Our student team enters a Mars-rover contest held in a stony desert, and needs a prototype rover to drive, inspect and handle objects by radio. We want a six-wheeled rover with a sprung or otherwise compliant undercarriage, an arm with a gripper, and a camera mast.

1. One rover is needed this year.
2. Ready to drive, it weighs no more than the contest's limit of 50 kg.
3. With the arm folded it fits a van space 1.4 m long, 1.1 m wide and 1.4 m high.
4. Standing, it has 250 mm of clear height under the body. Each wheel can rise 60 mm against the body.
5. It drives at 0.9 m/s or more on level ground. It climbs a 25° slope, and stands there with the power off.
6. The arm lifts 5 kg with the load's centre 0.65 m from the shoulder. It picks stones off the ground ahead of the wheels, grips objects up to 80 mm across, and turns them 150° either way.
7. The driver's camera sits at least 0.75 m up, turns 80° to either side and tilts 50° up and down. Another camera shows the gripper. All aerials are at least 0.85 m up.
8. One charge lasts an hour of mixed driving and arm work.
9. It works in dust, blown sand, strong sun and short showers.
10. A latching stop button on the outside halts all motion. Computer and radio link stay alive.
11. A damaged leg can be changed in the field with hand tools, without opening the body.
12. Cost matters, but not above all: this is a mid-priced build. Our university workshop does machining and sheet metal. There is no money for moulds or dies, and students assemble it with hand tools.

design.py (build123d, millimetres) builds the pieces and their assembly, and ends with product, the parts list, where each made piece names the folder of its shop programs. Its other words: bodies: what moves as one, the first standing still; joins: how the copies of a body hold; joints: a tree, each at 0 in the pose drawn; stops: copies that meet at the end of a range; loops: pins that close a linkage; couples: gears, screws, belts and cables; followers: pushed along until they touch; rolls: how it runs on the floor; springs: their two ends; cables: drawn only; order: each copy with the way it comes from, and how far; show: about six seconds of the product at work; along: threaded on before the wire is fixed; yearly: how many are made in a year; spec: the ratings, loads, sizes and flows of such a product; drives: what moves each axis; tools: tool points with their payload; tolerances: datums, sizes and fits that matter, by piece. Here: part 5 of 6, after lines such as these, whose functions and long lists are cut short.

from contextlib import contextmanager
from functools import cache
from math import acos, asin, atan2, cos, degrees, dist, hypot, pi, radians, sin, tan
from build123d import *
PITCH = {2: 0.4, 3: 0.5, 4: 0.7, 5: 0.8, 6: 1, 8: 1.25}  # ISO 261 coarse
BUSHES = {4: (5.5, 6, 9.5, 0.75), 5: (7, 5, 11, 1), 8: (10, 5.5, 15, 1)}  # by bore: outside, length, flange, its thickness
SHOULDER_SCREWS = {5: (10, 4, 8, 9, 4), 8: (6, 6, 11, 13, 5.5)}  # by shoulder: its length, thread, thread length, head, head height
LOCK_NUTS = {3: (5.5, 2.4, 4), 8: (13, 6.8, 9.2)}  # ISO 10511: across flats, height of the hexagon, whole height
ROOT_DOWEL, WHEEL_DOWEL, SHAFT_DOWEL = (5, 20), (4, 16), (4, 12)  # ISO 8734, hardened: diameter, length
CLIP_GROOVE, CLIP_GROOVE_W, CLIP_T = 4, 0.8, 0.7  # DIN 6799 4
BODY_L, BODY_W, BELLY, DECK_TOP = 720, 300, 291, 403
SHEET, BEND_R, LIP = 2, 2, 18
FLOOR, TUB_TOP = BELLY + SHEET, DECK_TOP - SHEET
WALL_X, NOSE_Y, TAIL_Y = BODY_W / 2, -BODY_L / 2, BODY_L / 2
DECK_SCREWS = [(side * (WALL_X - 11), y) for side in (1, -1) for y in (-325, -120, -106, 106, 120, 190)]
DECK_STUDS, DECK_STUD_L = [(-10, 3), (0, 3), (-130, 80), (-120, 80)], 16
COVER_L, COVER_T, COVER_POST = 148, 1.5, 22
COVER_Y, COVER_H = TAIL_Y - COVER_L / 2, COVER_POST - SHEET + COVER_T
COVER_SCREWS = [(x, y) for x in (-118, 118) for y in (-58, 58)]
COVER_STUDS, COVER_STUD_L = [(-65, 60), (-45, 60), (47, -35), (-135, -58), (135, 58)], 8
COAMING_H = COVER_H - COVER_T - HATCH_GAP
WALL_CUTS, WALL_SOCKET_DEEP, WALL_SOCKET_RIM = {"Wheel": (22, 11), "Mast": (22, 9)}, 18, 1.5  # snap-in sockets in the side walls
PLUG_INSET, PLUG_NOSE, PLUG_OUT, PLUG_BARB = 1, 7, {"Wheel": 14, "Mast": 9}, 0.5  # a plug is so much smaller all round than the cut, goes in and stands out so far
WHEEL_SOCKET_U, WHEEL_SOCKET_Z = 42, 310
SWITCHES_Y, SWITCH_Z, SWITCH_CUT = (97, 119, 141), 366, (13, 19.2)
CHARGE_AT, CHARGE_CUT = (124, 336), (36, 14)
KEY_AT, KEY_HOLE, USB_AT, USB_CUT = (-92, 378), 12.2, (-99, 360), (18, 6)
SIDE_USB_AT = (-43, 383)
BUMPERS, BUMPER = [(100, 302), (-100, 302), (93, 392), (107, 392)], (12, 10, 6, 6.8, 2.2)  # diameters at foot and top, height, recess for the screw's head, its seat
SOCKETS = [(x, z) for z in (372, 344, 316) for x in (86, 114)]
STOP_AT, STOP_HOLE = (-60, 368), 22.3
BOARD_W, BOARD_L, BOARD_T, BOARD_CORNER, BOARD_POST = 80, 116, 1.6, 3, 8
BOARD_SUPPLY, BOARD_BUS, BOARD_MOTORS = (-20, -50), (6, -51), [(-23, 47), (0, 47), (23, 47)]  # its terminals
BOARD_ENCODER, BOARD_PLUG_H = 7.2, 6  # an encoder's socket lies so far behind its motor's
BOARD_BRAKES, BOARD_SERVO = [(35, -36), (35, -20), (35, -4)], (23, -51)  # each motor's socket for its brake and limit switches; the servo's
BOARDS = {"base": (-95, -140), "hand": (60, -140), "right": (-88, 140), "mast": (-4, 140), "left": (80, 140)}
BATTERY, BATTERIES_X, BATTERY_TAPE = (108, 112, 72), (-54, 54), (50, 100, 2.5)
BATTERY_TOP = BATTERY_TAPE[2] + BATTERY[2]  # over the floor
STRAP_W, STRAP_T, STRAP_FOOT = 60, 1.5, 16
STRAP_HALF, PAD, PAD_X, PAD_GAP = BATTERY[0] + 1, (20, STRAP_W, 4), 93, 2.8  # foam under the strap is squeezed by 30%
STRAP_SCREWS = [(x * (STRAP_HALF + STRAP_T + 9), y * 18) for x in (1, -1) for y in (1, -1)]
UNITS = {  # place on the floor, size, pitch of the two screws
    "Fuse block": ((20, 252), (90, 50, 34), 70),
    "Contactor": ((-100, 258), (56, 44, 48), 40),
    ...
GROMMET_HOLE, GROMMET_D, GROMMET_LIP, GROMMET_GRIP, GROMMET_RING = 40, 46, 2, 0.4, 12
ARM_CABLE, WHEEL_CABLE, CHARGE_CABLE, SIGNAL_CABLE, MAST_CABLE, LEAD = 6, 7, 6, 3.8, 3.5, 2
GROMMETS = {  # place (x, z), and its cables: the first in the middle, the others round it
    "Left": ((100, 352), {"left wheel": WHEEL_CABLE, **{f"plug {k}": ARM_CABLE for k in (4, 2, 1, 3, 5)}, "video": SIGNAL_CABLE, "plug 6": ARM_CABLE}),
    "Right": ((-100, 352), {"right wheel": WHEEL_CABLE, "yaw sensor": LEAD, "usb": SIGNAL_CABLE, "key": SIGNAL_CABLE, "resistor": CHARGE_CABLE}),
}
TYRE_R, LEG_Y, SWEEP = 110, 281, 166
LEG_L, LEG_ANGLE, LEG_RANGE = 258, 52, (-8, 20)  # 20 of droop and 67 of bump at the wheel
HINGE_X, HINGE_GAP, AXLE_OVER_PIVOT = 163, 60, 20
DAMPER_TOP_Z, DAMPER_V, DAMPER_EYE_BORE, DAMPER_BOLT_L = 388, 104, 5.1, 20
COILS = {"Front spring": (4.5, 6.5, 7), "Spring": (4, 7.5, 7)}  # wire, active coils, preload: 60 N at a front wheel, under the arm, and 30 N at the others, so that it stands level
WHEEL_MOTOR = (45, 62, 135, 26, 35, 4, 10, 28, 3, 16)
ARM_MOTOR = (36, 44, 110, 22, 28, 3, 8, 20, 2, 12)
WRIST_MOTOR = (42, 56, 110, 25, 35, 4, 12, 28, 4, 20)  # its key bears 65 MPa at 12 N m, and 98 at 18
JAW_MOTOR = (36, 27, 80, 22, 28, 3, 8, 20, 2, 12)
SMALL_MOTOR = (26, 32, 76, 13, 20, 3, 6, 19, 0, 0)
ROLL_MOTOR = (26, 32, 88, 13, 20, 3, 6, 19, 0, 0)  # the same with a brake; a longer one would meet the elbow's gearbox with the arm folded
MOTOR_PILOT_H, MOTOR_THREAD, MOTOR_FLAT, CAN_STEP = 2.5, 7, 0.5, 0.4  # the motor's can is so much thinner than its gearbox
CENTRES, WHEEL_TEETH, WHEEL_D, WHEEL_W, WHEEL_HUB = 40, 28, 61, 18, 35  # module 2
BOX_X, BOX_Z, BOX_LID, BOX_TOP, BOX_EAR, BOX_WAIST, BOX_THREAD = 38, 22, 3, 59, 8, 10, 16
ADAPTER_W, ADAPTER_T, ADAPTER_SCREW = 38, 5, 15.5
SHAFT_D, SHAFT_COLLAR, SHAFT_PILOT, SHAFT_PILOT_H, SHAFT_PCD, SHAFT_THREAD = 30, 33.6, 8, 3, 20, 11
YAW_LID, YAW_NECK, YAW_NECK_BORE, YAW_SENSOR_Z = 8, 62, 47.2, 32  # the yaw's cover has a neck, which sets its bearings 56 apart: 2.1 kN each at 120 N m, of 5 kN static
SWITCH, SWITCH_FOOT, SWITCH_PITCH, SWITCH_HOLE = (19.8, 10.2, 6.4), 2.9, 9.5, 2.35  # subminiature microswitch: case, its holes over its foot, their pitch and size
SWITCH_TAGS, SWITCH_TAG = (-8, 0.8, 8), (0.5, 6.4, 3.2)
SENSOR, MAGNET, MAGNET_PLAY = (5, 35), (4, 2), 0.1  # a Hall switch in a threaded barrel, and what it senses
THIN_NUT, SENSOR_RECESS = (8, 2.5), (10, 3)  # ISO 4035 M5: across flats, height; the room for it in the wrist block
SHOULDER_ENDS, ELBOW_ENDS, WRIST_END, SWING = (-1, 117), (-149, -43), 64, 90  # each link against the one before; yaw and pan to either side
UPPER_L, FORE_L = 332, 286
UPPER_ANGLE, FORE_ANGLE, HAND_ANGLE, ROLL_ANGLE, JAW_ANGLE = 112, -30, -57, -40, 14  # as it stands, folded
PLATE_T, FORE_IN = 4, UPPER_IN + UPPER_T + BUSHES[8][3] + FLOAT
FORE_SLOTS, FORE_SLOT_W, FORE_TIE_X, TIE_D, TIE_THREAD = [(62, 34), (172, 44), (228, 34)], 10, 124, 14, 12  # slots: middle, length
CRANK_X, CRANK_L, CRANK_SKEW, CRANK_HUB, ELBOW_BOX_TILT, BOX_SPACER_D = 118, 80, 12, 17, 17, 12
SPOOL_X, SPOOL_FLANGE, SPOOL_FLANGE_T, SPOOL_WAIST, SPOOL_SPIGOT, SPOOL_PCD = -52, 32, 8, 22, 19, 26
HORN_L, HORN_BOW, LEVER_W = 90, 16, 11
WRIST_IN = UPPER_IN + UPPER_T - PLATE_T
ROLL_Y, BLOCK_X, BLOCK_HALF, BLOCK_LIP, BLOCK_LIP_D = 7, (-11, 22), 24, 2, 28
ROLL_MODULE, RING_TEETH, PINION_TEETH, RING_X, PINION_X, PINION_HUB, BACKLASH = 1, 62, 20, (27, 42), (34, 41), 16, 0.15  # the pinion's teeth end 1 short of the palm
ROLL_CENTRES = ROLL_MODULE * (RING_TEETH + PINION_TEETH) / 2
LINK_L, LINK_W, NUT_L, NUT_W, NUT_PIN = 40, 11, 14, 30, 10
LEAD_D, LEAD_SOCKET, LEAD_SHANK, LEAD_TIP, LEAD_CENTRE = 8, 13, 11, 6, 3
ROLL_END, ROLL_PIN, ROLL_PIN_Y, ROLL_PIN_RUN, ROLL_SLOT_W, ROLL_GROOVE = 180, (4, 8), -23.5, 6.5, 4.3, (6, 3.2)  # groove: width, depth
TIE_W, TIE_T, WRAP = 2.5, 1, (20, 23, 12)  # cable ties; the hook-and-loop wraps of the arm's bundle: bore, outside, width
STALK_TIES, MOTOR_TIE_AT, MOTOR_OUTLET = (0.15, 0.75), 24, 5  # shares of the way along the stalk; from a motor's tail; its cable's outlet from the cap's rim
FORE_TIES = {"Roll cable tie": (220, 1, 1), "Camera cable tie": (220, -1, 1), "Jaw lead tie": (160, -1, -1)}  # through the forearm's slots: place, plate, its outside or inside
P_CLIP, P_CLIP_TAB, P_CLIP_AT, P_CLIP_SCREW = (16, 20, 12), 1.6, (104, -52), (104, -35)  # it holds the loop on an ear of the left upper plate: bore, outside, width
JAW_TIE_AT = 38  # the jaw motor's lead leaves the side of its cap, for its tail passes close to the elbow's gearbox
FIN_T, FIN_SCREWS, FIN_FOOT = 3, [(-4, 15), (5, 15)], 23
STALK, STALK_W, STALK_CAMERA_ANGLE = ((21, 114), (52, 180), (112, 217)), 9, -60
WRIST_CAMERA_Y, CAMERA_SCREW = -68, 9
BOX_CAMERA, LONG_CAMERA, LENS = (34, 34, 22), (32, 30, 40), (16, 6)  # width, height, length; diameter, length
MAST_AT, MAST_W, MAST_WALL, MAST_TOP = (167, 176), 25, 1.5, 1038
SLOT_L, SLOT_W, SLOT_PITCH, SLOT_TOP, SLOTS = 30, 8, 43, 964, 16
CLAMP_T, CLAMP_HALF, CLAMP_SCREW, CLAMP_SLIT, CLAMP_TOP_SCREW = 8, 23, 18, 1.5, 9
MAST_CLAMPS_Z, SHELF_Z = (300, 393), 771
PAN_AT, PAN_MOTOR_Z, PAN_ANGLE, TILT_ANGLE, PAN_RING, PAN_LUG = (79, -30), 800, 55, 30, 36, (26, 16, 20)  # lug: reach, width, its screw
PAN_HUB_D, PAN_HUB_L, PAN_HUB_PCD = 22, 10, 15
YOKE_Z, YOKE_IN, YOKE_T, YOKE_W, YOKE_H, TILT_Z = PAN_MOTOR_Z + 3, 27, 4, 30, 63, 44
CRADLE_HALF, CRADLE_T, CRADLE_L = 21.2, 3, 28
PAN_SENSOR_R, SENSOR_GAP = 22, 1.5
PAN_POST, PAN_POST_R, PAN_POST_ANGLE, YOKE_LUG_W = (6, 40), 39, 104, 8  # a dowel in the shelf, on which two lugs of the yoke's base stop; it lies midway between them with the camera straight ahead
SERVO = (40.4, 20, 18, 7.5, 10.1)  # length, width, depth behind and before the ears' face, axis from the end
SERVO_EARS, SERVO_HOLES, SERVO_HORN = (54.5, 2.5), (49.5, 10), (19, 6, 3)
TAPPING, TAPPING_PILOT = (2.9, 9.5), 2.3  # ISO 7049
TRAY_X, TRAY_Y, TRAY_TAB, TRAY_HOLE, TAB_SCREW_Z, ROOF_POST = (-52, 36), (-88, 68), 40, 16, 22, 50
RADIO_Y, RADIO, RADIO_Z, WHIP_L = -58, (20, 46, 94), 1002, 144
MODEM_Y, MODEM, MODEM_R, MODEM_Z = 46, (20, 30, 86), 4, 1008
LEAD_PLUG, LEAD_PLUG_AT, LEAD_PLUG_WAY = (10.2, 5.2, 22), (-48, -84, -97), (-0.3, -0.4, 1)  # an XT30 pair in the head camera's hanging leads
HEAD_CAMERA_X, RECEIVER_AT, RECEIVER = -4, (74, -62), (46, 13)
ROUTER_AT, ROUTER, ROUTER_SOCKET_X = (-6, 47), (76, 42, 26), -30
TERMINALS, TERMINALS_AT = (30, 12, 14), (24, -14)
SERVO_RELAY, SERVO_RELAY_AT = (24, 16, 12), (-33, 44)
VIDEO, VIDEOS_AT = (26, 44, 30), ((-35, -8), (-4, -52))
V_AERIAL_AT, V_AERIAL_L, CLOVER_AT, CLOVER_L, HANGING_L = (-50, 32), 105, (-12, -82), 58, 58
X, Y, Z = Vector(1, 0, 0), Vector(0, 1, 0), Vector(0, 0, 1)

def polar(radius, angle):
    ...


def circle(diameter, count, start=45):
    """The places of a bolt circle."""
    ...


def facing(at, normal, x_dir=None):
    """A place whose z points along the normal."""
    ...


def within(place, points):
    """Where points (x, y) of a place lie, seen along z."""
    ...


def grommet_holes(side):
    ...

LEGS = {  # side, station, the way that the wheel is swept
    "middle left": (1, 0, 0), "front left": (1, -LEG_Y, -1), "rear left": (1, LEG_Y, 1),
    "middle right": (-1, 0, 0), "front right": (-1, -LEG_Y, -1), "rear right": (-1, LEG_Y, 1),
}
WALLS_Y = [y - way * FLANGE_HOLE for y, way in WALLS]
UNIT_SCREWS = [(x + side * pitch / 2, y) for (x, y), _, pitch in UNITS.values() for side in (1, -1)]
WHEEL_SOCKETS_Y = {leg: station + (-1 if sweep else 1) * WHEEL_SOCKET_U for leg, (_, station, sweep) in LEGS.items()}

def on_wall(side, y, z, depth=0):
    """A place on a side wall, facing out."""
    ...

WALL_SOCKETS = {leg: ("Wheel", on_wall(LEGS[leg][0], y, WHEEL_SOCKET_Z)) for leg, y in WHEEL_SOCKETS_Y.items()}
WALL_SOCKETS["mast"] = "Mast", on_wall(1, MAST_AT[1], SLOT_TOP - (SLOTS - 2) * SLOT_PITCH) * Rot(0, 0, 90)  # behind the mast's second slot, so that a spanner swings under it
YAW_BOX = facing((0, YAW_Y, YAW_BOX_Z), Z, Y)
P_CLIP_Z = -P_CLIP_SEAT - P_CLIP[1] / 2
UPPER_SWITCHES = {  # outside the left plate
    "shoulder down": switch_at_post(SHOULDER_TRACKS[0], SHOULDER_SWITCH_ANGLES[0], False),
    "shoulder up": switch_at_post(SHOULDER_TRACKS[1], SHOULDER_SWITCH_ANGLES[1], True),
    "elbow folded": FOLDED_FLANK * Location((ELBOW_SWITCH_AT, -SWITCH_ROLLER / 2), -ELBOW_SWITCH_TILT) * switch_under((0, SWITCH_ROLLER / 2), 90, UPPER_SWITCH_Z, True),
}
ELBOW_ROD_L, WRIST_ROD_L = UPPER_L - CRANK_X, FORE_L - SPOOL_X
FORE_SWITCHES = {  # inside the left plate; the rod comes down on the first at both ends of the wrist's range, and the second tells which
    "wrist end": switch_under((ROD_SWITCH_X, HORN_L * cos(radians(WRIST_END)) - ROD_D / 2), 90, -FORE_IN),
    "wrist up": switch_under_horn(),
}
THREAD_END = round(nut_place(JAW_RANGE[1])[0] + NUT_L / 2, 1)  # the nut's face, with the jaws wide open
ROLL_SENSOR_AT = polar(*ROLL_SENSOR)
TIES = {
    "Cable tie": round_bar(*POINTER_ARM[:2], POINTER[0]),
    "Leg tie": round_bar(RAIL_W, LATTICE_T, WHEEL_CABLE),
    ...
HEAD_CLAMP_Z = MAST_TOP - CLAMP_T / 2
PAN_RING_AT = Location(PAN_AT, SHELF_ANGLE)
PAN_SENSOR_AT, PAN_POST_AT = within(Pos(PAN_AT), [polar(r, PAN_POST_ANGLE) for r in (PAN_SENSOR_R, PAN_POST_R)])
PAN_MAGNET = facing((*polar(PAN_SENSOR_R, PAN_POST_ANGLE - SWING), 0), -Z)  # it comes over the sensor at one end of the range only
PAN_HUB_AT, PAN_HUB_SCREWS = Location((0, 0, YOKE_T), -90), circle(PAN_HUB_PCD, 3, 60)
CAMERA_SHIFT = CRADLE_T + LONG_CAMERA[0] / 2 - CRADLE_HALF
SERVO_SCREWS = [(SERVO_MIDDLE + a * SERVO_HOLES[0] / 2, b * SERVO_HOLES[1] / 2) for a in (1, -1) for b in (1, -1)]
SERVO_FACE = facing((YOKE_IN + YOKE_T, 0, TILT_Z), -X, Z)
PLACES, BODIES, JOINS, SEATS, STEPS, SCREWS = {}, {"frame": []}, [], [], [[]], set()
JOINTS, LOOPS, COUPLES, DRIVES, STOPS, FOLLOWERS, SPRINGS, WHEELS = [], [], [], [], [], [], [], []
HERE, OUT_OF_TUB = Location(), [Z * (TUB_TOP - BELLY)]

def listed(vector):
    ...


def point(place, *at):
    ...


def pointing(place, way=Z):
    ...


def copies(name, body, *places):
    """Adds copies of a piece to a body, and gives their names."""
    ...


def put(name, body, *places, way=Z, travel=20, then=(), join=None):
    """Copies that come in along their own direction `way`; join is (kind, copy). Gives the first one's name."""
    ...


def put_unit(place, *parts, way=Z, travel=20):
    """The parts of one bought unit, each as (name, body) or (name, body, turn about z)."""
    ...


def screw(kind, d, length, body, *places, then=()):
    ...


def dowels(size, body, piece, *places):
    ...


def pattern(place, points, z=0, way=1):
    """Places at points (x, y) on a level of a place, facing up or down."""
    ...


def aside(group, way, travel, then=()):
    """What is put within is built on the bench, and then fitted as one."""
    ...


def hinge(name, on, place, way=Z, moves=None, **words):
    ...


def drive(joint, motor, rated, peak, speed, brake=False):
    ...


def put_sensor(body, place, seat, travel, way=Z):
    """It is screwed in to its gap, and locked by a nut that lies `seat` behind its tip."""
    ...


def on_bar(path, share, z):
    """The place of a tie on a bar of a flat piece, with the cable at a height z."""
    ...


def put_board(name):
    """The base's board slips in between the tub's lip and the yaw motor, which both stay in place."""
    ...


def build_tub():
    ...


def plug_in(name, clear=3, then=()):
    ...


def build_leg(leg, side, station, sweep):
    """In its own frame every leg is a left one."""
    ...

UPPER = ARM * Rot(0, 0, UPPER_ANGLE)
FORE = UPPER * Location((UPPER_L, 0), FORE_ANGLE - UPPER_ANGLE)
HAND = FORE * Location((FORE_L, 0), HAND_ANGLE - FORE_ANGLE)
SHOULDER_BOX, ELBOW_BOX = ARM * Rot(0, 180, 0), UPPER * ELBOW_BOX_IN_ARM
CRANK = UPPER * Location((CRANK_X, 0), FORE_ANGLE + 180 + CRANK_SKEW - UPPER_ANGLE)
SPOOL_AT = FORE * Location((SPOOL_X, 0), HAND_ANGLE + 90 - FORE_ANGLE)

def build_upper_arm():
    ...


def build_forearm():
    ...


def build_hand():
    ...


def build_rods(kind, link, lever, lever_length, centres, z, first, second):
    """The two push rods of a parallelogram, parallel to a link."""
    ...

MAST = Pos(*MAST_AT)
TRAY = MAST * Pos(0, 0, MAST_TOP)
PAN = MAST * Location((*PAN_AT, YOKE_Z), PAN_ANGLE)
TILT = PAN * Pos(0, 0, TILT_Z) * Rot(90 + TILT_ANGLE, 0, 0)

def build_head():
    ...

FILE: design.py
def build_pan_camera(shelf):
    motor = put_unit(MAST * Location((*PAN_AT, PAN_MOTOR_Z), PAN_ANGLE), ("Small motor", "frame"), ("Small motor shaft", "yoke", -90), travel=60)
    screw("Cap", 3, 16, "frame", MAST * Pos(0, 0, SHELF_Z) * PAN_RING_AT * facing((PAN_LUG[2], -PAN_LUG[1] / 2, 0), -Y))
    JOINS.append([motor[0], shelf, "clamp"])
    put_sensor("frame", MAST * facing((*PAN_SENSOR_AT, YOKE_Z - SENSOR_GAP), -Z), YOKE_Z - SENSOR_GAP - SHELF_Z - CLAMP_T / 2 - THIN_NUT[1], 12, -Z)
    post = dowels(PAN_POST, "frame", shelf, MAST * Pos(*PAN_POST_AT, SHELF_Z - CLAMP_T / 2))
    hub = PAN * PAN_HUB_AT
    with aside("Pan and tilt camera", Z, 20):
        yoke = put("Camera yoke", "yoke", PAN)
        put("Magnet", "yoke", PAN * PAN_MAGNET * Pos(0, 0, -MAGNET[1]), travel=4, join=("glue", yoke))
        put("Pan hub", "yoke", hub, travel=YOKE_H)
        screw("Sunk", 3, 10, "yoke", *pattern(hub, PAN_HUB_SCREWS, -YOKE_T, -1))
        servo = put_unit(PAN * SERVO_FACE, ("Servo", "yoke"), ("Servo horn", "cradle", -TILT_ANGLE), way=-Z)
        put("Servo screw", "yoke", *pattern(PAN * SERVO_FACE, SERVO_SCREWS, -SERVO_EARS[1], -1))
        with aside("Camera in its cradle", pointing(PAN, -X), 4, [Z * 45]):
            put("Camera cradle", "cradle", TILT)
            put("Long camera", "cradle", TILT * Pos(CAMERA_SHIFT, 0, -LONG_CAMERA[2] / 2), travel=40)
            screw("Button", 3, 8, "cradle", *[TILT * facing((CAMERA_SHIFT, -LONG_CAMERA[1] / 2 - CRADLE_T, way * CAMERA_SCREW), -Y) for way in (1, -1)])
        pivot = TILT * facing((-CRADLE_HALF, 0, 0), -X, Z)
        put("Cradle spacer", "cradle", pivot, way=X, travel=30)
        put("Pivot screw 5", "cradle", pivot)
    screw("Set", 4, 8, "yoke", hub * facing((SMALL_MOTOR[6] / 2 - MOTOR_FLAT + 8, 0, PAN_HUB_L / 2), X))
    pan_range = [way * SWING - PAN_ANGLE for way in (-1, 1)]  # to either side of straight ahead
    hinge("pan", "frame", PAN, moves="yoke", range=pan_range)
    STOPS.extend({"joint": "pan", "at": end, "between": [yoke, post]} for end in pan_range)
    hinge("tilt", "yoke", TILT, X, moves="cradle", range=[-60 - TILT_ANGLE, 60 - TILT_ANGLE])
    drive("pan", motor, 1.9, 3, 180)
    drive("tilt", servo, 0.35, 1, 300)


def build_mast():
    plug_in("mast")  # on its cables' slack, before the mast goes over it
    with aside("Mast with its head", X, 20):
        mast = put("Mast", "frame", MAST)
        collars = [("Mast clamp", MAST_CLAMPS_Z[1], -1), ("Mast clamp", MAST_CLAMPS_Z[0], -1), ("Camera shelf", SHELF_Z, 1), ("Mast clamp", HEAD_CLAMP_Z, 1)]
        fitted = [put(piece, "frame", MAST * Pos(0, 0, z), way=end * Z, travel=CLAMP_T + (MAST_TOP - z if end > 0 else z - BELLY), join=("clamp", mast)) for piece, z, end in collars]
        screw("Cap", 4, 45, "frame", *[MAST * facing((0, -CLAMP_HALF, z), -Y) for _, z, _ in collars])
        build_pan_camera(fitted[2])
        build_head()
    for kind, z in zip(("Hex", "Button"), MAST_CLAMPS_Z):  # a spanner reaches the two at the floor from above
        screw(kind, 4, 10, "frame", *[facing((WALL_X - SHEET, MAST_AT[1] + way * CLAMP_SCREW, z), -X) for way in (1, -1)], then=[*[Z * 30] * (kind == "Hex"), -X * LIP, *OUT_OF_TUB])


def on_nose(x, z, depth=0):
    return facing((x, NOSE_Y + depth, z), -Y, X)


STOP_PLACE = facing((STOP_AT[0], TAIL_Y, STOP_AT[1]), Y)


def build_electrics(tub, nose):
    drop = TUB_TOP - BELLY
    for x in BATTERIES_X:
        seat = Pos(x, 0, FLOOR + BATTERY_TAPE[2])
        tape = put("Battery tape", "frame", seat, travel=drop, join=("glue", tub))
        put("Battery", "frame", seat, travel=drop, join=("glue", tape))  # it peels off between hooks and loops
    with aside("Strap with pads", Z, drop):
        strap = put("Battery strap", "frame", Pos(0, 0, FLOOR))
        put("Battery pad", "frame", *pattern(HERE, [(PAD_X, 0), (-PAD_X, 0)], FLOOR + BATTERY_TOP + PAD_GAP), way=-Z, travel=BATTERY_TOP + PAD[2], join=("glue", strap))
    screw("Button", 4, 6, "frame", *pattern(HERE, STRAP_SCREWS, FLOOR + STRAP_T))
    for name in BOARDS:
        put_board(name)
    for name, (xy, _, _) in UNITS.items():
        put(name, "frame", Pos(*xy, FLOOR), travel=drop)
    screw("Button", 4, 8, "frame", *pattern(HERE, UNIT_SCREWS, BELLY, -1))
    put("Rocker switch", "frame", *[on_wall(1, y, SWITCH_Z) for y in SWITCHES_Y], travel=22, join=("snap", tub))
    put("Charge socket", "frame", on_wall(1, *CHARGE_AT), join=("snap", tub))
    put("USB socket", "frame", on_nose(*USB_AT), join=("snap", nose))
    put("USB socket", "frame", on_wall(1, *SIDE_USB_AT), join=("snap", tub))
    put("Bumper", "frame", *[on_nose(*at) for at in BUMPERS], travel=8)
    screw("Button", 3, 8, "frame", *[on_nose(*at, -BUMPER[4]) for at in BUMPERS])
    put("Key switch", "frame", on_nose(*KEY_AT), travel=24)
    put("Key switch nut", "frame", on_nose(*KEY_AT, SHEET + 2), way=-Z, travel=22)
    for at in reversed(SOCKETS):  # from inside, the lowest first
        put("Arm socket", "frame", on_nose(*at, SHEET), way=-Z, travel=30, then=OUT_OF_TUB)
    put("Arm socket nut", "frame", *[on_nose(*at) for at in SOCKETS], travel=13)
    put("Arm plug", "frame", *[on_nose(*at, SHEET) for at in SOCKETS], travel=14)
    put_unit(STOP_PLACE, ("Stop button", "frame"), ("Stop button head", "frame"), travel=50)
    put("Stop button nut", "frame", STOP_PLACE * Pos(0, 0, -SHEET - 6), way=-Z, travel=48, then=OUT_OF_TUB)


def across(at, way):
    """A place across the arm's bundle of cables."""
    way = Vector(way).normalized()
    return facing(at, way, Y - way * way.Y)


LOOP = [  # each place with the wrap that it has
    ("frame", across((102, -444, 326), (-0.2, -0.7, -0.7)), "Yellow"), ("frame", across((54, -478, 258), (-1, -0.1, -0.2)), None),
    ("frame", across((-5, -455, 331), Z), "Blue"), ("frame", across((-5, -455, 344), Z), "Yellow"),
    ("turret", across((58, -389, 473), (0.3, 0.5, 0.8)), "Blue"), ("upper arm", across(point(UPPER, 84, -53, -57), pointing(UPPER, X)), "Yellow"),
]


def wrap_bundle():
    """The wraps only gather the cables, which hang free from the plugs' clamps to the P-clip on the upper arm."""
    for body, place, colour in LOOP:
        if colour:
            STEPS[-1].append({"put": copies(f"{colour} wrap", body, place * Pos(0, 0, -WRAP[2] / 2)), "in_place": "wound"})


def close_body():
    posts = [(x, y + COVER_Y) for x, y in COVER_SCREWS]
    with aside("Deck with posts", Y, BODY_L):
        deck = put("Deck", "frame", Pos(0, 0, TUB_TOP))
        put("Cover standoff", "frame", *pattern(HERE, posts, TUB_TOP), way=-Z, travel=COVER_POST + 1, join=("press", deck))
        put("Deck stud", "frame", *pattern(HERE, DECK_STUDS, TUB_TOP), way=-Z, travel=DECK_STUD_L + 1, join=("press", deck))
        coaming = put("Coaming", "frame", Pos(0, COVER_Y, DECK_TOP), travel=COVER_POST, join=("glue", deck))
        put("Hatch seal", "frame", Pos(0, COVER_Y, DECK_TOP + COAMING_H), join=("glue", coaming))
    screw("Button", 3, 6, "frame", *pattern(HERE, DECK_SCREWS, DECK_TOP))
    with aside("Cover with studs", Z, COVER_H + 2):
        cover = put("Rear cover", "frame", facing((0, COVER_Y, DECK_TOP + COVER_H), -Z, X))
        put("Cover stud", "frame", *pattern(Pos(0, COVER_Y), COVER_STUDS, DECK_TOP + COVER_H - COVER_T), way=-Z, travel=COVER_STUD_L + 1, join=("press", cover))
    screw("Button", 3, 6, "frame", *pattern(HERE, posts, DECK_TOP + COVER_H))


TUB, NOSE = build_tub()
for leg, layout in LEGS.items():
    build_leg(leg, *layout)
build_mast()
build_electrics(TUB, NOSE)
build_upper_arm()
build_forearm()
PALM = build_hand()
build_rods("Elbow", UPPER, CRANK, CRANK_L, ELBOW_ROD_L, FORE_IN + PLATE_T / 2, "elbow crank", "forearm")
build_rods("Wrist", FORE, SPOOL_AT, HORN_L, WRIST_ROD_L, WRIST_IN + PLATE_T / 2, "spool", "wrist")
wrap_bundle()
close_body()
JOINS += [[ring, next(copy for copy in BODIES[body] if copy.startswith(f"{piece}-")), "press"] for ring, (body, piece) in SEATS]


# ======== Cables
CABLES = []
CORES = {2.5: 3.5, 4: 4.5, 6: 5, 10: 6.5, 25: 10}  # silicone leads: diameter by mm2
COIL_R, COIL_TURNS, COIL_DROP, COIL_WIDTH = 5.5, 30, 78, 14  # the jaw motor's coiled lead: 1 m in a loop of 170


def cable(d, colour, *stations):
    """Stations are (body, point) or (body, point, direction); where no direction is given, it follows the neighbours."""
    points, through = [Vector(station[1]) for station in stations], []
    for k, (body, _, *way) in enumerate(stations):
        here = points[k]
        way = Vector(way[0]) if way else (points[k + 1] - here).normalized() + (here - points[k - 1]).normalized()
        through.append([body, [round(c, 1) for c in here], [round(c, 2) + 0.0 for c in way.normalized()]])
    CABLES.append({"d": d, "finish": f"{colour} rubber", "through": through})


def on(body, place, *stations):
    """Stations given in a place's own coordinates, each (point) or (point, direction)."""
    stations = [station if isinstance(station[0], (tuple, list)) else (station,) for station in stations]
    return [(body, point(place, *at), *[pointing(place, Vector(w)) for w in way]) for at, *way in stations]


def pair(*stations):
    """A red and a black lead, side by side."""
    for colour, shift in (("red", 0), ("black", LEAD)):
        cable(LEAD, colour, *[(body, Vector(at) + Vector(1, 1, 1).normalized() * shift, *way) for body, at, *way in stations])


def feed(area, *stations):
    """Two heavy leads, side by side across the body."""
    for colour, side in (("red", 1), ("black", -1)):
        cable(CORES[area], colour, *[(body, Vector(at) + X * side * CORES[area] / 2, *way) for body, at, *way in stations])


def inside(*stations):
    return on("frame", HERE, *stations)


def terminal(board, xy, way=Z):
    return (BOARDS[board][0] + xy[0], BOARDS[board][1] + xy[1], BELLY + BOARD_POST + BOARD_T + BOARD_PLUG_H), way


def motor_terminal(board, k, brake=True):
    """Where a motor's cable starts; the cores of its encoder, and those of its brake and switches, branch off to their own sockets."""
    (x, y, z), way = terminal(board, BOARD_MOTORS[k])
    branch = (x, y, z + 16), Z
    cable(LEAD, "grey", *inside(((x, y + BOARD_ENCODER, z), Z), branch))
    if brake:
        socket = terminal(board, BOARD_BRAKES[k])
        cable(LEAD, "grey", *inside(socket, (socket[0][0] - 8, socket[0][1] + 10, z + 24), (x, y - 16, z + 26), (branch[0], -Z)))
    return ((x, y, z), way), branch


def unit_top(name, x, y, way=Z):
    (x0, y0), (_, _, height), _ = UNITS[name]
    return (x0 + x, y0 + y, FLOOR + height - 8), way


def lane(x, z, *walls):
    """Through the windows of bulkheads 2 to 4, and over the batteries if it must; a minus goes toward the nose."""
    way, numbers = Y if walls[0] > 0 else -Y, {abs(k) for k in walls}
    stations = [(x, WALLS_Y[k], z) for k in numbers] + [(x, 0, FLOOR + BATTERY_TOP + 12)] * (numbers >= {2, 3} and abs(x) < STRAP_HALF)
    return [(at, way) for at in sorted(stations, key=lambda at: at[1] * way.Y)]


def sealed(name, way):
    """Through a cable's own hole in a grommet of the front bulkhead."""
    side = next(side for side, (_, cables) in GROMMETS.items() if name in cables)
    (x, z), (dx, dz) = GROMMETS[side][0], grommet_holes(side)[name]
    return [((x + dx, WALLS_Y[1] + end * way.Y * (SHEET + GROMMET_LIP), z + dz), way) for end in (-1, 1)]


def tied(name, body, k=0, copy=0):
    """Through a tie, as its cable k."""
    return on(body, PLACES[name][copy], ((*TIES[name][k][:2], 0), Z))


def into_motor(name, body, k=0):
    """Along the can and through its tie, then in a loop of three diameters' radius into the end cap."""
    (x, y, radius), can = TIES[name][k], TIES[name][-1][2]
    side, bend, outlet = Vector(x, y).normalized(), 6 * radius + 1, MOTOR_OUTLET - can
    at = lambda out, z: tuple(side * out + Z * (MOTOR_TIE_AT + z))
    return [*tied(name, body, k), *on(body, PLACES[name][0], (at(outlet + 2 * bend, 8), Z), (at(outlet + bend, 8 + bend), -side), (at(outlet, 8), -Z), (at(outlet, 0), -Z))]


def lay_wheel_cables():
    """Inside, from the board to the wall's socket; outside, from the plug down the lower wishbone, to which it is tied twice."""
    for k, (leg, (side, station, sweep)) in enumerate(LEGS.items()):
        y, outlet = WHEEL_SOCKETS_Y[leg], side * (WALL_X - WALL_SOCKET_DEEP + 5)
        start = motor_terminal("left" if side > 0 else "right", 1 + side * sweep) if sweep else motor_terminal("mast", 1 + side)
        x = start[0][0][0]
        within_tub = {
            -1: [((x, 165, 346), -Y), *lane(side * 116, 338, -3, -2), *sealed(f"{leg.split()[1]} wheel", -Y), ((side * 132, y + 24, 342), -Y)],
            0: [(side * 50, 165, 362), *lane(side * 116, 350, -3)],
            1: [((x, 209, 344), (side * 0.4, 1, 0))],
        }[sweep]
        cable(WHEEL_CABLE, "black", *inside(*start, *within_tub, ((outlet, y, WHEEL_SOCKET_Z + WALL_CUTS["Wheel"][1] / 2), -Z)))
        motor = (side * (HINGE_X + LEG_L * cos(radians(LEG_ANGLE)) - 27), station + sweep * SWEEP, TYRE_R + WHEEL_MOTOR[0] / 2)
        ties = [at for copy in (2 * k, 2 * k + 1) for at in tied("Leg tie", f"{leg} lower", copy=copy)]
        cable(WHEEL_CABLE, "black", *on("frame", WALL_SOCKETS[leg][1], ((0, 0, PLUG_OUT["Wheel"]), Z)), *ties, (f"{leg} upright", motor, -Z))


def lay_power():
    top = FLOOR + BATTERY_TOP
    for k, x in enumerate(BATTERIES_X):
        pole = lambda x: [((x, BATTERY[1] / 2, top - 8), Y), *lane(x, top - 8, 3, 4)]
        cable(CORES[10], "red", *inside(*pole(x * 0.72), (-60 - 10 * k, 250, 372), unit_top("Contactor", -4 + 12 * k, 14, -Z)))
        cable(CORES[10], "black", *inside(*pole(x * 0.72 + 7), unit_top("Fuse block", 82 * k - 41, 0, -Z)))
    cable(CORES[25], "red", *inside(unit_top("Contactor", 20, -14), (-52, 240, 362), unit_top("Fuse block", -41, -14, -Z)))
    for board, x, way in (("right", -32, [((-44, 202, 345), -Y), (-95, 125, 345)]), ("mast", -20, [((-2, 202, 345), -Y), (-20, 125, 345)]), ("left", 10, [((34, 202, 345), -Y), (56, 125, 345)])):
        feed(6, *inside(unit_top("Fuse block", x, -18), *way, terminal(board, BOARD_SUPPLY, -Z)))
    for board, x, side in (("base", -8, -1), ("hand", 24, 1)):
        feed(2.5, *inside(unit_top("Fuse block", x, -18), *lane(side * 92, 366, -4), *lane(side * 116, 362, -3, -2), (BOARDS[board][0] + BOARD_SUPPLY[0] + side * 8, -160, 350), terminal(board, BOARD_SUPPLY, -Z)))
    feed(2.5, *inside(unit_top("Fuse block", 36, -18), *lane(25, 362, -4), *lane(25, 370, -3, -2), unit_top("Brake chopper", 22, -10, -Z)))
    (x, y), (_, length, height), _ = UNITS["Brake resistor"]
    cable(CHARGE_CABLE, "white", *inside(unit_top("Brake chopper", -22, 12), (-70, -130, 360), *sealed("resistor", -Y), ((x + 19, y + length / 2 - 6, FLOOR + height - 8), -Z)))
    cable(CORES[4], "red", *inside(unit_top("Contactor", 20, 14), (-70, 273, 350), unit_top("Standby fuses", -12, 17, -Z)))
    cable(CORES[2.5], "red", *inside(unit_top("Standby fuses", 14, 0), (-10, 270, 345), (56, 268, 345), unit_top("Converter", -27, -24, -Z)))
    cable(CORES[2.5], "black", *inside(unit_top("Fuse block", 41, 10), (72, 254, 340), unit_top("Converter", -20, -34, -Z)))
    cable(SIGNAL_CABLE, "red", *inside(unit_top("Converter", -20, 34), (72, 312, 336), unit_top("Computer", 41, 0, -Z)))
    switches = [(WALL_X - 13, y, SWITCH_Z) for y in SWITCHES_Y]
    cable(CHARGE_CABLE, "red", *inside(((WALL_X - 16, *CHARGE_AT), -X), (108, 150, 346), *lane(104, 346, 4), (60, 282, 356), (-20, 304, 346), unit_top("Charge diode", 13, 0, -Z)))
    cable(CHARGE_CABLE, "red", *inside(unit_top("Charge diode", 0, -6), (-50, 290, 338), unit_top("Standby fuses", 4, 18, -Z)))
    for k, switch in enumerate(switches):  # computer, radios, cameras
        cable(SIGNAL_CABLE, "red", *inside((switch, -X), (108 - 5 * k, switch[1] + 26, 372), *lane(108 - 5 * k, 372, 4), unit_top("Converter", 10 - 7 * k, -34, -Z)))
    key, stop = (KEY_AT[0], NOSE_Y + 22, KEY_AT[1]), (STOP_AT[0], TAIL_Y - 47, STOP_AT[1])
    cable(SIGNAL_CABLE, "yellow", *inside(unit_top("Standby fuses", -14, -9), (-76, 228, 360), *lane(-104, 372, -4, -3, -2), *sealed("key", -Y), (key, -Y)))
    cable(LEAD, "yellow", *inside(unit_top("Standby fuses", 14, -9), (-10, 264, 340), (56, 264, 340), unit_top("Converter", -27, -14, -Z)))
    cable(SIGNAL_CABLE, "yellow", *inside(unit_top("Standby fuses", -14, 9), (-62, 280, 358), (stop, Y)))
    cable(SIGNAL_CABLE, "yellow", *inside((stop, -Y), (-76, 290, 354), unit_top("Precharger", 20, -10, -Z)))
    cable(CHARGE_CABLE, "yellow", *inside(unit_top("Precharger", -20, -8), (-125, 288, 352), unit_top("Contactor", -22, 14, -Z)))
    cable(LEAD, "yellow", *inside(unit_top("Precharger", 20, 10), (-56, 324, 334), unit_top("Computer", -41, 20, -Z)))
    cable(SIGNAL_CABLE, "grey", *inside(((USB_AT[0], NOSE_Y + 18, USB_AT[1]), Y), *sealed("usb", Y), *lane(-96, 372, 2, 3, 4), (-44, 280, 352), unit_top("Computer", -41, 10, -Z)))
    cable(SIGNAL_CABLE, "grey", *inside(((WALL_X - 18, *SIDE_USB_AT), -X), (104, 0, 381), *lane(100, 371, 3, 4), (72, 290, 350), unit_top("Computer", 41, 20, -Z)))
    bus = lambda board, dx, way: terminal(board, (BOARD_BUS[0] + dx, BOARD_BUS[1]), way)
    cable(SIGNAL_CABLE, "blue", *inside(unit_top("Computer", 41, -20), *lane(48, 362, -4), (84, 120, 335), bus("left", 4, -Z)))
    for first, second in (("left", "mast"), ("mast", "right"), ("base", "hand")):
        cable(SIGNAL_CABLE, "blue", *inside(bus(first, -4, Z), ((BOARDS[first][0] + BOARDS[second][0]) / 2 + BOARD_BUS[0], BOARDS[first][1] + BOARD_BUS[1], 350), bus(second, 4, -Z)))
    cable(SIGNAL_CABLE, "blue", *inside(bus("right", -4, Z), *lane(-84, 371, -3, -2), (-82, -170, 335), bus("base", 4, -Z)))


def tag(body, link, place, way):
    """A cable's end on a switch's middle tag."""
    return body, point(link * place, SWITCH_TAGS[1], -SWITCH_FOOT - SWITCH_TAG[1]), pointing(link, way)


def coil(start, end):
    """Stations of a coiled lead that hangs in a loop under the forearm, between two points of it."""
    start, end, down = Vector(start), Vector(end), Vector(polar(1, -90 - FORE_ANGLE))
    middle = lambda t: start + (end - start) * t + down * COIL_DROP * sin(pi * t) + Z.cross(-down) * COIL_WIDTH * sin(2 * pi * t)

    def wire(t):
        along, turn = (middle(t + 0.001) - middle(t)).normalized(), 2 * pi * COIL_TURNS * t
        return middle(t) + (Z * sin(turn) + Z.cross(along) * cos(turn)) * COIL_R

    return on("forearm", FORE, *[(tuple(wire(t)), tuple(wire(t + 0.0001) - wire(t))) for t in (k / (3 * COIL_TURNS) for k in range(3 * COIL_TURNS + 1))])

def lay_arm_cables():
    tail = lambda box, off=10: box * facing((BOX_X + ADAPTER_T + ARM_MOTOR[2], CENTRES + off, 0), -X)
    cable(ARM_CABLE, "black", *inside(*motor_terminal("base", 0), (-88, -100, 350), (-52, -118, 330), (point(tail(YAW_BOX)), -Y)))
    sensor = point(YAW_BOX, 0, SHAFT_COLLAR / 2 + SENSOR_GAP + SENSOR[1], YAW_SENSOR_Z)
    cable(LEAD, "grey", *inside((sensor, -X), (-74, -296, 358), *sealed("yaw sensor", Y), terminal("base", BOARD_BRAKES[0], -Z)))
    feeds = [("base", 1), ("base", 2), ("hand", 0), ("hand", 1), ("hand", 2, False)]
    for k, (x, z) in enumerate(SOCKETS):
        socket = [*sealed(f"plug {k + 1}", -Y), ((x, NOSE_Y + SHEET + 13, z), -Y)]
        if k < len(feeds):
            start = motor_terminal(*feeds[k])
            cable(ARM_CABLE, "grey", *inside(*start, ((start[0][0][0] + x) / 2, -125, 358), *socket))
        else:
            cable(ARM_CABLE, "grey", *inside(unit_top("Converter", -13, -34), *lane(86, 371, -4, -3, -2), *socket))
            cable(SIGNAL_CABLE, "yellow", *inside(unit_top("Computer", 41, -10), *lane(80, 371, -4, -3, -2), *sealed("video", -Y), socket[-1]))

    def bundle(k, spread=ARM_CABLE + 0.5):
        """From its plug down the loop and up beside the turret: 430 of free cable, where yaw and shoulder need 270."""
        x, z = SOCKETS[k]
        plug = inside(((x, NOSE_Y + SHEET - 36, z), -Y), ((x, NOSE_Y - 44, z), -Y))
        return [*plug, *[station for body, place, _ in LOOP[:-1] for station in on(body, place, ((*polar(spread, 60 * k), 0), Z))]]

    def clipped(d=P_CLIP[0], angle=0):
        """Through the last wrap and the P-clip, against its lining."""
        places = LOOP[-1][1], across(point(UPPER, *P_CLIP_AT, P_CLIP_Z), pointing(UPPER, X))
        return [station for place in places for station in on("upper arm", place, ((*polar((P_CLIP[0] - d) / 2, angle), 0), Z))]

    def climb(k, angle):
        """From the clip over the elbow's gearbox, and down to its place k on the elbow's motor."""
        x, y, radius = TIES["Elbow motor tie"][k]
        a, b = polar(P_CLIP[0] / 2 - radius, angle)
        return [*clipped(2 * radius, angle), *on("upper arm", UPPER, (146, -62 + a, -44 + b)), *on("upper arm", PLACES["Elbow motor tie"][0], (1.3 * x - 4, y + 9, -50))]

    def along_motor(k, angle):
        x, y, _ = TIES["Elbow motor tie"][k]
        return [*climb(k, angle), *tied("Elbow motor tie", "upper arm", k), *on("upper arm", PLACES["Elbow motor tie"][0], ((x, y, MOTOR_TIE_AT), Z))]

    def over_elbow(k, angle, z):
        return [*along_motor(k, angle), *on("upper arm", UPPER, (305, 4, z)), *on("forearm", FORE, (-22, 4, z), (12, 24, z), (FORE_TIE_X, 13, z))]

    def round_wrist(tie, k, along, z):
        """Out through a slot, through its tie, and in a slack bow across the pitch axis, where the wrist only bends it."""
        slot, side = FORE_SLOTS[1][0] + along, FORE_TIES[tie][1]
        out = on("forearm", FORE, ((slot, 0, side * (FORE_IN + PLATE_T / 2)), (1, -0.1, side)), ((slot + 22, -4, side * 45), (1, -0.2, 0)))
        return [*out, *tied(tie, "forearm", k), *on("forearm", FORE, (FORE_L - 30, -14, side * z), (FORE_L, 0, side * z))]

    cable(ARM_CABLE, "black", *bundle(0), *on("turret", HERE, (62, -350, 498), (56, -290, 496)), *into_motor("Shoulder motor tie", "turret"))
    upper = lambda name, way=Z: tag("upper arm", UPPER, UPPER_SWITCHES[name], way)
    cable(SIGNAL_CABLE, "white", *bundle(0, 0), *clipped(), *on("upper arm", UPPER, ((126, -38, -60), Y), (108, -18, -62), (80, 2, -54)), upper("shoulder up"))
    cable(LEAD, "white", upper("shoulder up", -Z), *on("upper arm", UPPER, (45, 5, -47)), upper("shoulder down"))
    cable(ARM_CABLE, "grey", *bundle(1), *climb(2, 45), *into_motor("Elbow motor tie", "upper arm", 2))
    cable(LEAD, "white", upper("elbow folded", -Z), *on("upper arm", UPPER, (176, -28, -44), (205, -50, -32), (262, -50, -12), (300, -20, -2)), ("upper arm", point(tail(ELBOW_BOX, 8)), pointing(tail(ELBOW_BOX))))
    cable(
        ARM_CABLE, "black", *bundle(2), *along_motor(0, 120), *on("upper arm", UPPER, (302, 16, 20), (320, 40, 46)), *on("forearm", FORE, (-42, -40, 84)),
        *into_motor("Wrist motor tie", "forearm"),
    )
    fore = lambda name, way=Y: tag("forearm", FORE, FORE_SWITCHES[name], way)
    cable(LEAD, "white", fore("wrist up", -Y), *on("forearm", FORE, (204, 8, -29), (FORE_TIE_X, 11, -30), (98, 3, -30)), fore("wrist end"))
    cap = (SPOOL_X, WRIST_MOTOR[0] / 2, FORE_IN + WRIST_MOTOR[2] - 4), -Y
    cable(LEAD, "white", fore("wrist end", -Y), *on("forearm", FORE, (70, 0, -16), ((FORE_SLOTS[0][0], 0, FORE_IN), Z), (20, 14, 74), (-34, 32, 126), cap))
    roll_tail = BLOCK_X[1] - ROLL_MOTOR[2] + 6, ROLL_Y - ROLL_CENTRES
    cable(ARM_CABLE, "grey", *bundle(3), *over_elbow(1, 195, 13), *round_wrist("Roll cable tie", 0, 0, 56), *on("wrist", HAND, (16, -24, 52), (6, -48, 28)), *into_motor("Roll motor tie", "wrist"))
    cable(LEAD, "grey", *on("wrist", HAND, ((RING_X[0] - SENSOR_GAP - SENSOR[1], ROLL_Y + ROLL_SENSOR_AT[0], ROLL_SENSOR_AT[1]), -X), (-22, 2, 26), (-38, -24, 25), ((*roll_tail, SMALL_MOTOR[0] / 2), -Z)))
    rim, outlet, bend = (JAW_MOTOR[0] - 1) / 2, JAW_TIE_AT - MOTOR_OUTLET, 3 * MAST_CABLE
    cable(
        MAST_CABLE, "black", *bundle(4), *over_elbow(3, 250, -6), *tied("Jaw lead tie", "forearm"), *on("forearm", FORE, (184, -17, -30)), *coil((202, -27, -25), (222, -25, -31)),
        *on("forearm", FORE, (238, -12, -25)), *tied("Jaw motor tie", "hand"),
        *on("hand", PLACES["Jaw motor tie"][0], ((0, rim + bend, outlet - bend), Z), ((0, rim, outlet), -Y)),
    )
    cable(
        SIGNAL_CABLE, "white", *bundle(5), *over_elbow(4, 295, -11), *round_wrist("Camera cable tie", 0, 6, 50),
        *on("wrist", HAND, (16, -26, -52), (28, -58, -40), ((BLOCK_X[1] + 15, WRIST_CAMERA_Y, -BOX_CAMERA[0] / 2), Z)),
    )
    bow = on("wrist", HAND * on_bar(STALK, sum(STALK_TIES) / 2, -FIN_T - SIGNAL_CABLE), ((0, 0, 0), Z))
    cable(
        SIGNAL_CABLE, "black", *bundle(5), *over_elbow(5, 345, -17), *round_wrist("Camera cable tie", 1, -6, 54), *on("wrist", HAND, (22, 16, -54), (32, 48, -38), (24, 84, -10)),
        *tied("Stalk tie", "wrist"), *bow, *tied("Stalk tie", "wrist", copy=1), *on("wrist", HAND, (98, 228, -10), ((*STALK[-1], -16), (*polar(1, STALK_CAMERA_ANGLE), 0))),
    )


def lay_mast_cables():
    y, rise = MAST_AT[1], MAST_AT[0] + 6

    def plugged(d, colour, dz, *stations):
        """A cable inside the body to the mast's socket. Gives where it goes on from the plug."""
        z = WALL_SOCKETS["mast"][1].position.Z + dz
        cable(d, colour, *inside(*stations, ((WALL_X - WALL_SOCKET_DEEP, y, z), X)))
        return (WALL_X + PLUG_OUT["Mast"], y, z), X

    def up(k, top):
        """The six cables rise side by side behind the clamps' bolts."""
        return [((rise, y + 3.7 * k, z), Z) for z in (MAST_CLAMPS_Z[1] - 10, top)]

    slot = SLOT_TOP - 5 * SLOT_PITCH
    start = motor_terminal("mast", 1)
    pan_tail = (MAST_AT[0] + PAN_AT[0], MAST_AT[1] + PAN_AT[1] + 7, PAN_MOTOR_Z - SMALL_MOTOR[2])
    cable(MAST_CABLE, "black", *inside(plugged(MAST_CABLE, "black", -0.8, *start, (60, 180, 358)), *up(-1, slot - 16), ((rise + 12, y - 1, slot), X), (214, 168, 712), (pan_tail, Z)))
    sensor = (MAST_AT[0] + PAN_SENSOR_AT[0], MAST_AT[1] + PAN_SENSOR_AT[1], YOKE_Z - SENSOR_GAP - SENSOR[1])
    cable(LEAD, "grey", *inside((sensor, -Z), (sensor[0] + 12, sensor[1], pan_tail[2] - 2), ((pan_tail[0] + 7, pan_tail[1] - 7, pan_tail[2]), Z)))
    top = lambda dx, dy, way=Z: ((TERMINALS_AT[0] + dx, TERMINALS_AT[1] + dy, SHEET + TERMINALS[2]), way)
    side = lambda dy: ((TERMINALS_AT[0] + TERMINALS[1] / 2, TERMINALS_AT[1] + dy, 8), X)
    head = lambda *stations: on("frame", TRAY, *stations)
    cable(MAST_CABLE, "red", *inside(plugged(MAST_CABLE, "red", -7.8, unit_top("Converter", -6, -34), *lane(92, 354, -4)), *up(1, MAST_TOP - 16)), *head(((4, 2, 8), Z), (12, 0, 30), top(-2, 11, -Z)))
    network = plugged(MAST_CABLE, "black", -4.3, unit_top("Computer", 41, 10), *lane(98, 360, -4))
    cable(MAST_CABLE, "black", *inside(network, *up(0, SLOT_TOP - 40), ((MAST_AT[0], y + MAST_W / 2, SLOT_TOP), Y + Z)), *head(((0, ROUTER_AT[1] - 10, -ROUTER[2]), Z)))
    for d, colour, k, dz, place, source in (  # the servo's pulses with its relay's 12 V, the arm's video, three serial lines
        (LEAD, "orange", -1, 7.5, -2.3, [terminal("mast", BOARD_SERVO), (44, 112, 344), (104, 166, 330)]),
        (LEAD, "yellow", 0, 5.5, -1.75, [unit_top("Computer", 20, -24), *lane(68, 346, -4)]),
        (MAST_CABLE, "grey", 1, 2.7, 2, [unit_top("Computer", 30, -24), *lane(76, 346, -4)]),
    ):
        rising = [*up(place, SHELF_Z + 20), ((MAST_AT[0] - 6, y + 6 * k, MAST_TOP - 120), Z)]
        cable(d, colour, *inside(plugged(d, colour, dz, *source), *rising), *head(((-4.5, 3.2 * k, 0), Z), (6, -6, 32 + 3 * k), top(3, 4 * k, -Z)))
    cable(LEAD, "grey", *head(top(4, 8), (31, 12, 28), (26, 44, 38), ((TRAY_X[1], MODEM_Y + 6, TRAY_TAB + 4), X)))
    cable(LEAD, "grey", *head(top(0, -7), (4, -32, 38), (-34, -40, 42), ((TRAY_X[0], RADIO_Y + 10, TRAY_TAB + 4), -X)))
    cable(LEAD, "grey", *head(top(4, -9), (40, -42, 18), ((*within(Pos(RECEIVER_AT), [polar(RECEIVER[0] / 2, 160)])[0], 6), X)))
    cable(MAST_CABLE, "grey", *head(((TERMINALS_AT[0] - TERMINALS[1] / 2, -5, 9), -X), (10, 10, 9), (-8, 30, 9), ((SERVO_RELAY_AT[0] + SERVO_RELAY[0] / 2, SERVO_RELAY_AT[1], 8), -X)))
    cable(LEAD, "yellow", *head(top(0, 1), (2, -20, 28), ((VIDEOS_AT[0][0] + VIDEO[0] / 2, VIDEOS_AT[0][1] - 10, 16), -X)))
    pair(*head(top(2, 12), (30, 10, 34), (26, 38, 44), ((TRAY_X[1], MODEM_Y, TRAY_TAB + 8), X)))
    pair(*head(top(-3, 3), (4, -12, 34), ((VIDEOS_AT[0][0] + VIDEO[0] / 2, VIDEOS_AT[0][1], 22), -X)))
    pair(*head(top(-3, -12), (18, -40, 28), ((VIDEOS_AT[1][0] + VIDEO[0] / 2, VIDEOS_AT[1][1], 20), -X)))
    pair(*head(top(-3, -4), (4, -28, 42), (-34, -48, 44), ((TRAY_X[0], RADIO_Y, TRAY_TAB + 6), -X)))
    pair(*head(top(2, -12), (36, -46, 22), ((RECEIVER_AT[0] - RECEIVER[0] / 2, RECEIVER_AT[1], 6), X)))
    pair(*head(side(12), (42, 6, -6), (30, 14, -18), ((20, ROUTER_AT[1] - ROUTER[1] / 2, -16), Y)))
    pair(*head(side(-2), (44, -16, -14), (100, -18, -60), (34, -12, -105), (60, -8, -150)), *on("cradle", TILT, ((0, 0, -LONG_CAMERA[2] / 2), Z)))
    pan_video = head((64, -12, -150), (38, -16, -105), (104, -24, -60), (48, -26, -14), (38, -38, 16), ((VIDEOS_AT[1][0] + VIDEO[0] / 2, VIDEOS_AT[1][1] + 10, 12), -X))
    cable(LEAD, "yellow", *on("cradle", TILT, ((4, 0, -LONG_CAMERA[2] / 2), -Z)), *pan_video)
    servo = [*head(side(5), (48, -6, -14), (52, 30, -140), (100, 20, -238)), *on("yoke", PAN * SERVO_FACE, ((SERVO[4] - SERVO[0], 0, -10), X))]
    pair(*servo)
    cable(LEAD, "orange", *[(body, Vector(at) - Y * LEAD, *way) for body, at, *way in servo])
    cable(LEAD, "black", *head(((VIDEOS_AT[0][0] - 8, VIDEOS_AT[0][1] + VIDEO[1] / 2, 24), Y), ((*V_AERIAL_AT, SHEET + ROOF_POST - 7), Z)))
    cable(LEAD, "black", *head(((VIDEOS_AT[1][0] - 8, VIDEOS_AT[1][1] - 8, SHEET + VIDEO[2]), Z), (-12, -72, 37), ((*CLOVER_AT, SHEET + ROOF_POST - 7), Z)))
    camera = lambda dx, way: ((HEAD_CAMERA_X + dx, TRAY_Y[0] - 12, TAB_SCREW_Z - BOX_CAMERA[1] / 2), way)  # its leads hang in loops
    below, above = on("frame", PLACES["Lead plug"][0], *[((0, 0, way * (LEAD_PLUG[2] / 2 - 2)), Z) for way in (-1, 1)])
    pair(*head(side(-11), (41, -31, -8), (-4, -34, -56), (-16, -48, -134)), below)
    pair(above, *head((-44, -96, -54), camera(0, Z)))
    cable(LEAD, "yellow", *head(camera(-6, -Z), (-33, -90, -60), (-22, -52, -100), (-24, -6, -60), ((-26, ROUTER_AT[1] - ROUTER[1] / 2, -16), Y)))


# Rails, from two packs of 25.6 V and 60 A in parallel, each with its own fuse. Packs, boards, converter and all that the head's terminal block feeds, but for the servo's relay, have a red and a black lead; every other cable holds both poles:
#   Drives: plus of the packs (10 mm2) -> contactor (150 A) -> (25 mm2) fuse block (main fuse 125 A); minus of the packs -> the block's minus bar. All drives at their limits draw 110 A.
#     40 A each (6 mm2): boards "left" and "right" with the corner wheels, board "mast" with the middle ones. Two wheel motors a board (7 A, limited to 15 A) draw 30 A.
#       Board "mast" also drives the pan motor (0.5 A) and gives the tilt servo its pulses and the servo's relay the RUN core's 12 V, by the orange lead up the mast.
#     20 A (2.5 mm2): board "base": yaw motor inside, shoulder by plug 1, elbow by plug 2 (3.5 A each, limited to 5 A).
#     7.5 A: board "hand": wrist pitch, roll and jaws by plugs 3 to 5 (1 A each).
#     A motor's cable also holds shielded pairs for its encoder, its spring brake (24 V, 0.17 A or less; wheels, yaw, shoulder, elbow, wrist pitch and roll) and the switches or the sensor of its axis,
#       whose leads join it in the motor's end cap. The yaw's sensor goes straight to its board, the shoulder's switches to plug 1.
#       Each brake's core has a 0.5 A fuse of its own on the board, and its transistor a 5 V gate driver. Wheels and mast are plugged in at the side walls.
#     20 A (2.5 mm2): brake chopper. Over 31 V (full packs: 29.2) it puts 2.2 ohm across the rail: 440 W at once and 100 W for good, where a slope of 20 degrees sends back 70.
#       Each board also measures the rail; over 32 V it stops feeding back and shorts its motors.
#   Standby, from the contactor's input stud (4 mm2), with three fuses. It stays on at a stop, and with it computer, radios and the encoders' counts:
#     7.5 A: converter, turned on by the key. Its 12 V (5 A) feeds the boards' logic (by the bus cable), radios, video transmitters and cameras (the arm's by plug 6), its 5 V (5 A) the computer,
#       the receiver and the tilt servo; three rocker switches turn these on, and a terminal block shares them out in the head. A relay there passes the servo's 5 V only while RUN has its 12 V.
#     2 A: key switch -> stop button -> precharger, which fills the boards' 6600 uF through 10 ohm (2.6 A at the most) and then closes the contactor.
#       Its signal contact puts 12 V on the bus cable's RUN core; without that, every brake falls in at once, whatever the program does.
#     15 A: charge socket -> diode -> packs; the socket's contacts are dead without a charger.
#   The computer talks to the boards on a CAN bus, to the head's router by the black cable up the mast, and to command radio, modem and receiver by the grey one and the terminal block's grey leads.
#   Video, yellow but for the cables on the arm: the arm's cameras -> plug 6 -> computer -> up the mast -> terminal block -> 1.3 GHz transmitter; pan camera -> 5.8 GHz transmitter; head camera -> router.
#   The bus's two end resistors, the plugs on the boards and the trim on the windows' edges aren't drawn
lay_wheel_cables()
lay_power()
lay_arm_cables()
lay_mast_cables()


# ======== Materials and bought parts
def thread(d, start, end, male=False, pitch=None):
    return {"male": male, "d": d, "pitch": pitch or PITCH[d], "from": listed(start), "to": listed(end)}


def bought(name, material, finish, grams, *threads, **words):
    return {"bought": name, "material": material, "finish": finish, "grams": grams, **({"threads": list(threads)} if threads else {}), **words}


def under(points, d, depth):
    """Tapped holes in the face z = 0 of a case that stands on it."""
    return [thread(d, (x, y, 0), (x, y, depth)) for x, y in points]


def gear_motor(piece, motor, name, finish, grams):
    holes = [thread(motor[5], (x, y, 0), (x, y, -MOTOR_THREAD)) for x, y in circle(motor[4], 4)]
    return {piece: bought(name, "steel", finish, grams, *holes), f"{piece} shaft": bought(name, "steel C45", "bright steel", round(motor[6] ** 2 * 0.2))}


def ball_bearing(size, name=None, grams=None):
    if not name:
        return {f"{ring} ring {size}": {"bought": f"BEARING {size}"} for ring in ("Outer", "Inner")}
    return {f"{ring} ring {size}": bought(name, "bearing steel", "ground steel", grams * share) for ring, share in (("Outer", 0.6), ("Inner", 0.4))}


def floor_case(piece, name, finish, grams, material="ABS"):
    pitch = UNITS[piece][2]
    return {piece: bought(name, material, finish, grams, *under([(pitch / 2, 0), (-pitch / 2, 0)], 4, 8))}


MADE = {
    ("aluminium 5052-H32", "aluminium"): ["Tub", "Nose wall", "Tail wall", "Bulkhead", "Front bulkhead", "Battery strap", "Camera stalk", "Stalk fork", "Head tray", "Head roof", "Pointer arm"],
    ("aluminium 5052-H32", "white paint"): ["Deck", "Rear cover"],
    ("aluminium 7075-T6", "aluminium"): [
        "Middle upper wishbone", "Middle lower wishbone", "Corner upper wishbone", "Corner lower wishbone", "Wheel hub", "Yaw shaft", "Shoulder shaft", "Elbow shaft",
        "Right upper plate", "Left upper plate", "Elbow crank", "Elbow rod", "Wrist rod", "Right forearm plate", "Left forearm plate", "Spool", "Right wrist crank", "Left wrist crank",
        "Right horn", "Left horn", "Roll spindle", "Jaw link", "Jaw plate", "Middle finger", "Nut plate",
    ],
    ("aluminium 6061-T6", "aluminium"): [
        "Leg bracket", "Damper clevis", "Upright", "Rim", "Wheel spacer", "Bead ring", "Wheel face", "Gear housing", "Gear cover", "Yaw cover", "Motor adapter", "Shaft ring", "Thrust ring", "Box spacer",
        "Foot plate", "Turret", "Elbow tie", "Forearm tie", "Bearing cap", "Wrist block", "Wrist plate", "Roll spacer", "Inner spacer", "Collar ring", "Palm", "Mast clamp", "Camera shelf", "Pan hub",
    ],
    ("aluminium 6061-T6", "#b5222a anodised aluminium"): ["Motor collar"],
    ("aluminium 6061-T6", "#9a9a96 anodised aluminium"): ["Motor carrier"],
    ("aluminium 6063-T6", "aluminium"): ["Mast"],
    ("alloy steel 42CrMo4", "zinc steel"): ["Fork pin", "Nut pin", "Jaw pin"],
    ("stainless steel 303", "stainless steel"): ["Lead screw", "Stop collar"],
    ("brass C360", "brass"): ["Lead nut", "Roll pinion"],
    ("spring steel", "zinc steel"): list(COILS),
    ("PETG", "grey plastic"): ["Jaw pad", "Coaming"],
    ("rubber NBR", "grey rubber"): ["Jaw facing"],
    ("rubber NBR", "black rubber"): ["Closing disc"],
    ("PETG", "#1d47b0 plastic"): ["Camera yoke"],
    ("PETG", "white plastic"): ["Camera cradle"],
    ("FR4", "green plastic"): ["Motor board"],
}
PIECES = {name: {"folder": name.lower().replace(" ", "_"), "material": material, "finish": finish} for (material, finish), names in MADE.items() for name in names}
PIECES["Lead screw"]["threads"] = [thread(LEAD_D, (0, 0, RING_X[1] - 1), (0, 0, THREAD_END), True)]
PIECES["Lead nut"]["threads"] = [thread(LEAD_D, (-NUT_L / 2, 0, 0), (NUT_L / 2, 0, 0))]
SCREW_STANDARDS = {"Cap": "ISO4762", "Button": "ISO7380", "Sunk": "ISO10642", "Set": "ISO4026", "Hex": "ISO4017"}
PIECES |= {f"{kind} screw M{d}x{length}": {"bought": f"{SCREW_STANDARDS[kind]} M{d}x{length}"} for kind, d, length in sorted(SCREWS)}
PIECES |= {
    piece: {"bought": name} for piece, name in {
        "Clinch nut M3": "CLINCH M3", "Clinch nut M4": "CLINCH M4", "Board standoff": f"STANDOFF M3x{BOARD_POST}", "Cover standoff": f"STANDOFF M3x{COVER_POST}", "Rivet": f"RIVET 4x{2 * SHEET}",
        "Deck stud": f"STUD M3x{DECK_STUD_L}", "Cover stud": f"STUD M3x{COVER_STUD_L}", "Magnet": "MAGNET {}x{}".format(*MAGNET), "Sensor nut": f"ISO4035 M{SENSOR[0]}", "Rod nut": "ISO4035 M5",
        "E-clip": f"DIN6799 {CLIP_GROOVE}", "Servo screw": "TAPPING {}x{}".format(*TAPPING), **{f"Lock nut M{d}": f"ISO10511 M{d}" for d in LOCK_NUTS},
    }.items()
}
for d, length in (ROOT_DOWEL, WHEEL_DOWEL, SHAFT_DOWEL, ROLL_PIN, PAN_POST):
    PIECES[f"Dowel {d}x{length}"] = bought(f"hardened dowel pin {d} m6 x {length}, steel, ISO 8734", "hardened steel, 60 HRC", "ground steel", round(0.0061 * d * d * length, 1))
for d, (outside, length, flange, _) in BUSHES.items():
    PIECES[f"Bush {d}"] = bought(f"flanged plain bush {d} x {outside} x {length}, flange {flange}, plastic", "filled pa6 with solid lubricant", "dark grey plastic", 0.3)
for piece, d, length, grams in (("Pivot screw 5", 5, SHOULDER_SCREWS[5][0], 3.8), ("Pivot screw 8", 8, SHOULDER_SCREWS[8][0], 9.6), ("Damper bolt", 5, DAMPER_BOLT_L, 5.4)):
    size, thread_l = SHOULDER_SCREWS[d][1:3]
    PIECES[piece] = bought(f"shoulder screw {d} x {length}, M{size}, 12.9, with locking patch", "alloy steel 42CrMo4", "blackened steel" if piece == "Damper bolt" else "bright steel", grams, thread(size, (0, 0, 0), (0, 0, -thread_l), True))
TYRE, DAMPER = "monster truck tyre 220 x 128 for an 82 mm bead-lock rim, with foam insert", "oil damper for a coil-over spring, 186 mm between eyes, 29 mm stroke, with a top-out cushion"
SOCKET, STOP = "round panel socket GX20 with nut, 12 pins, 5 A", "latching mushroom stop button for a 22 mm hole, opening contact 24 V 3 A"
SERVO_NAME, KEY_SWITCH = "low-profile hobby servo, 5 V, metal gears, 1 N m", "key switch 12 mm, on-off, 30 V 2 A"
WORM_SET = f"worm reducer set, centres {CENTRES}, {WHEEL_TEETH}:1, lapped: case-hardened and ground worm with its journals, throated wheel of aluminium bronze, both bored and keywayed"
LIMIT_SWITCH = "microswitch with roller lever, {} x {} x {}, changeover, 30 V 3 A".format(*SWITCH)
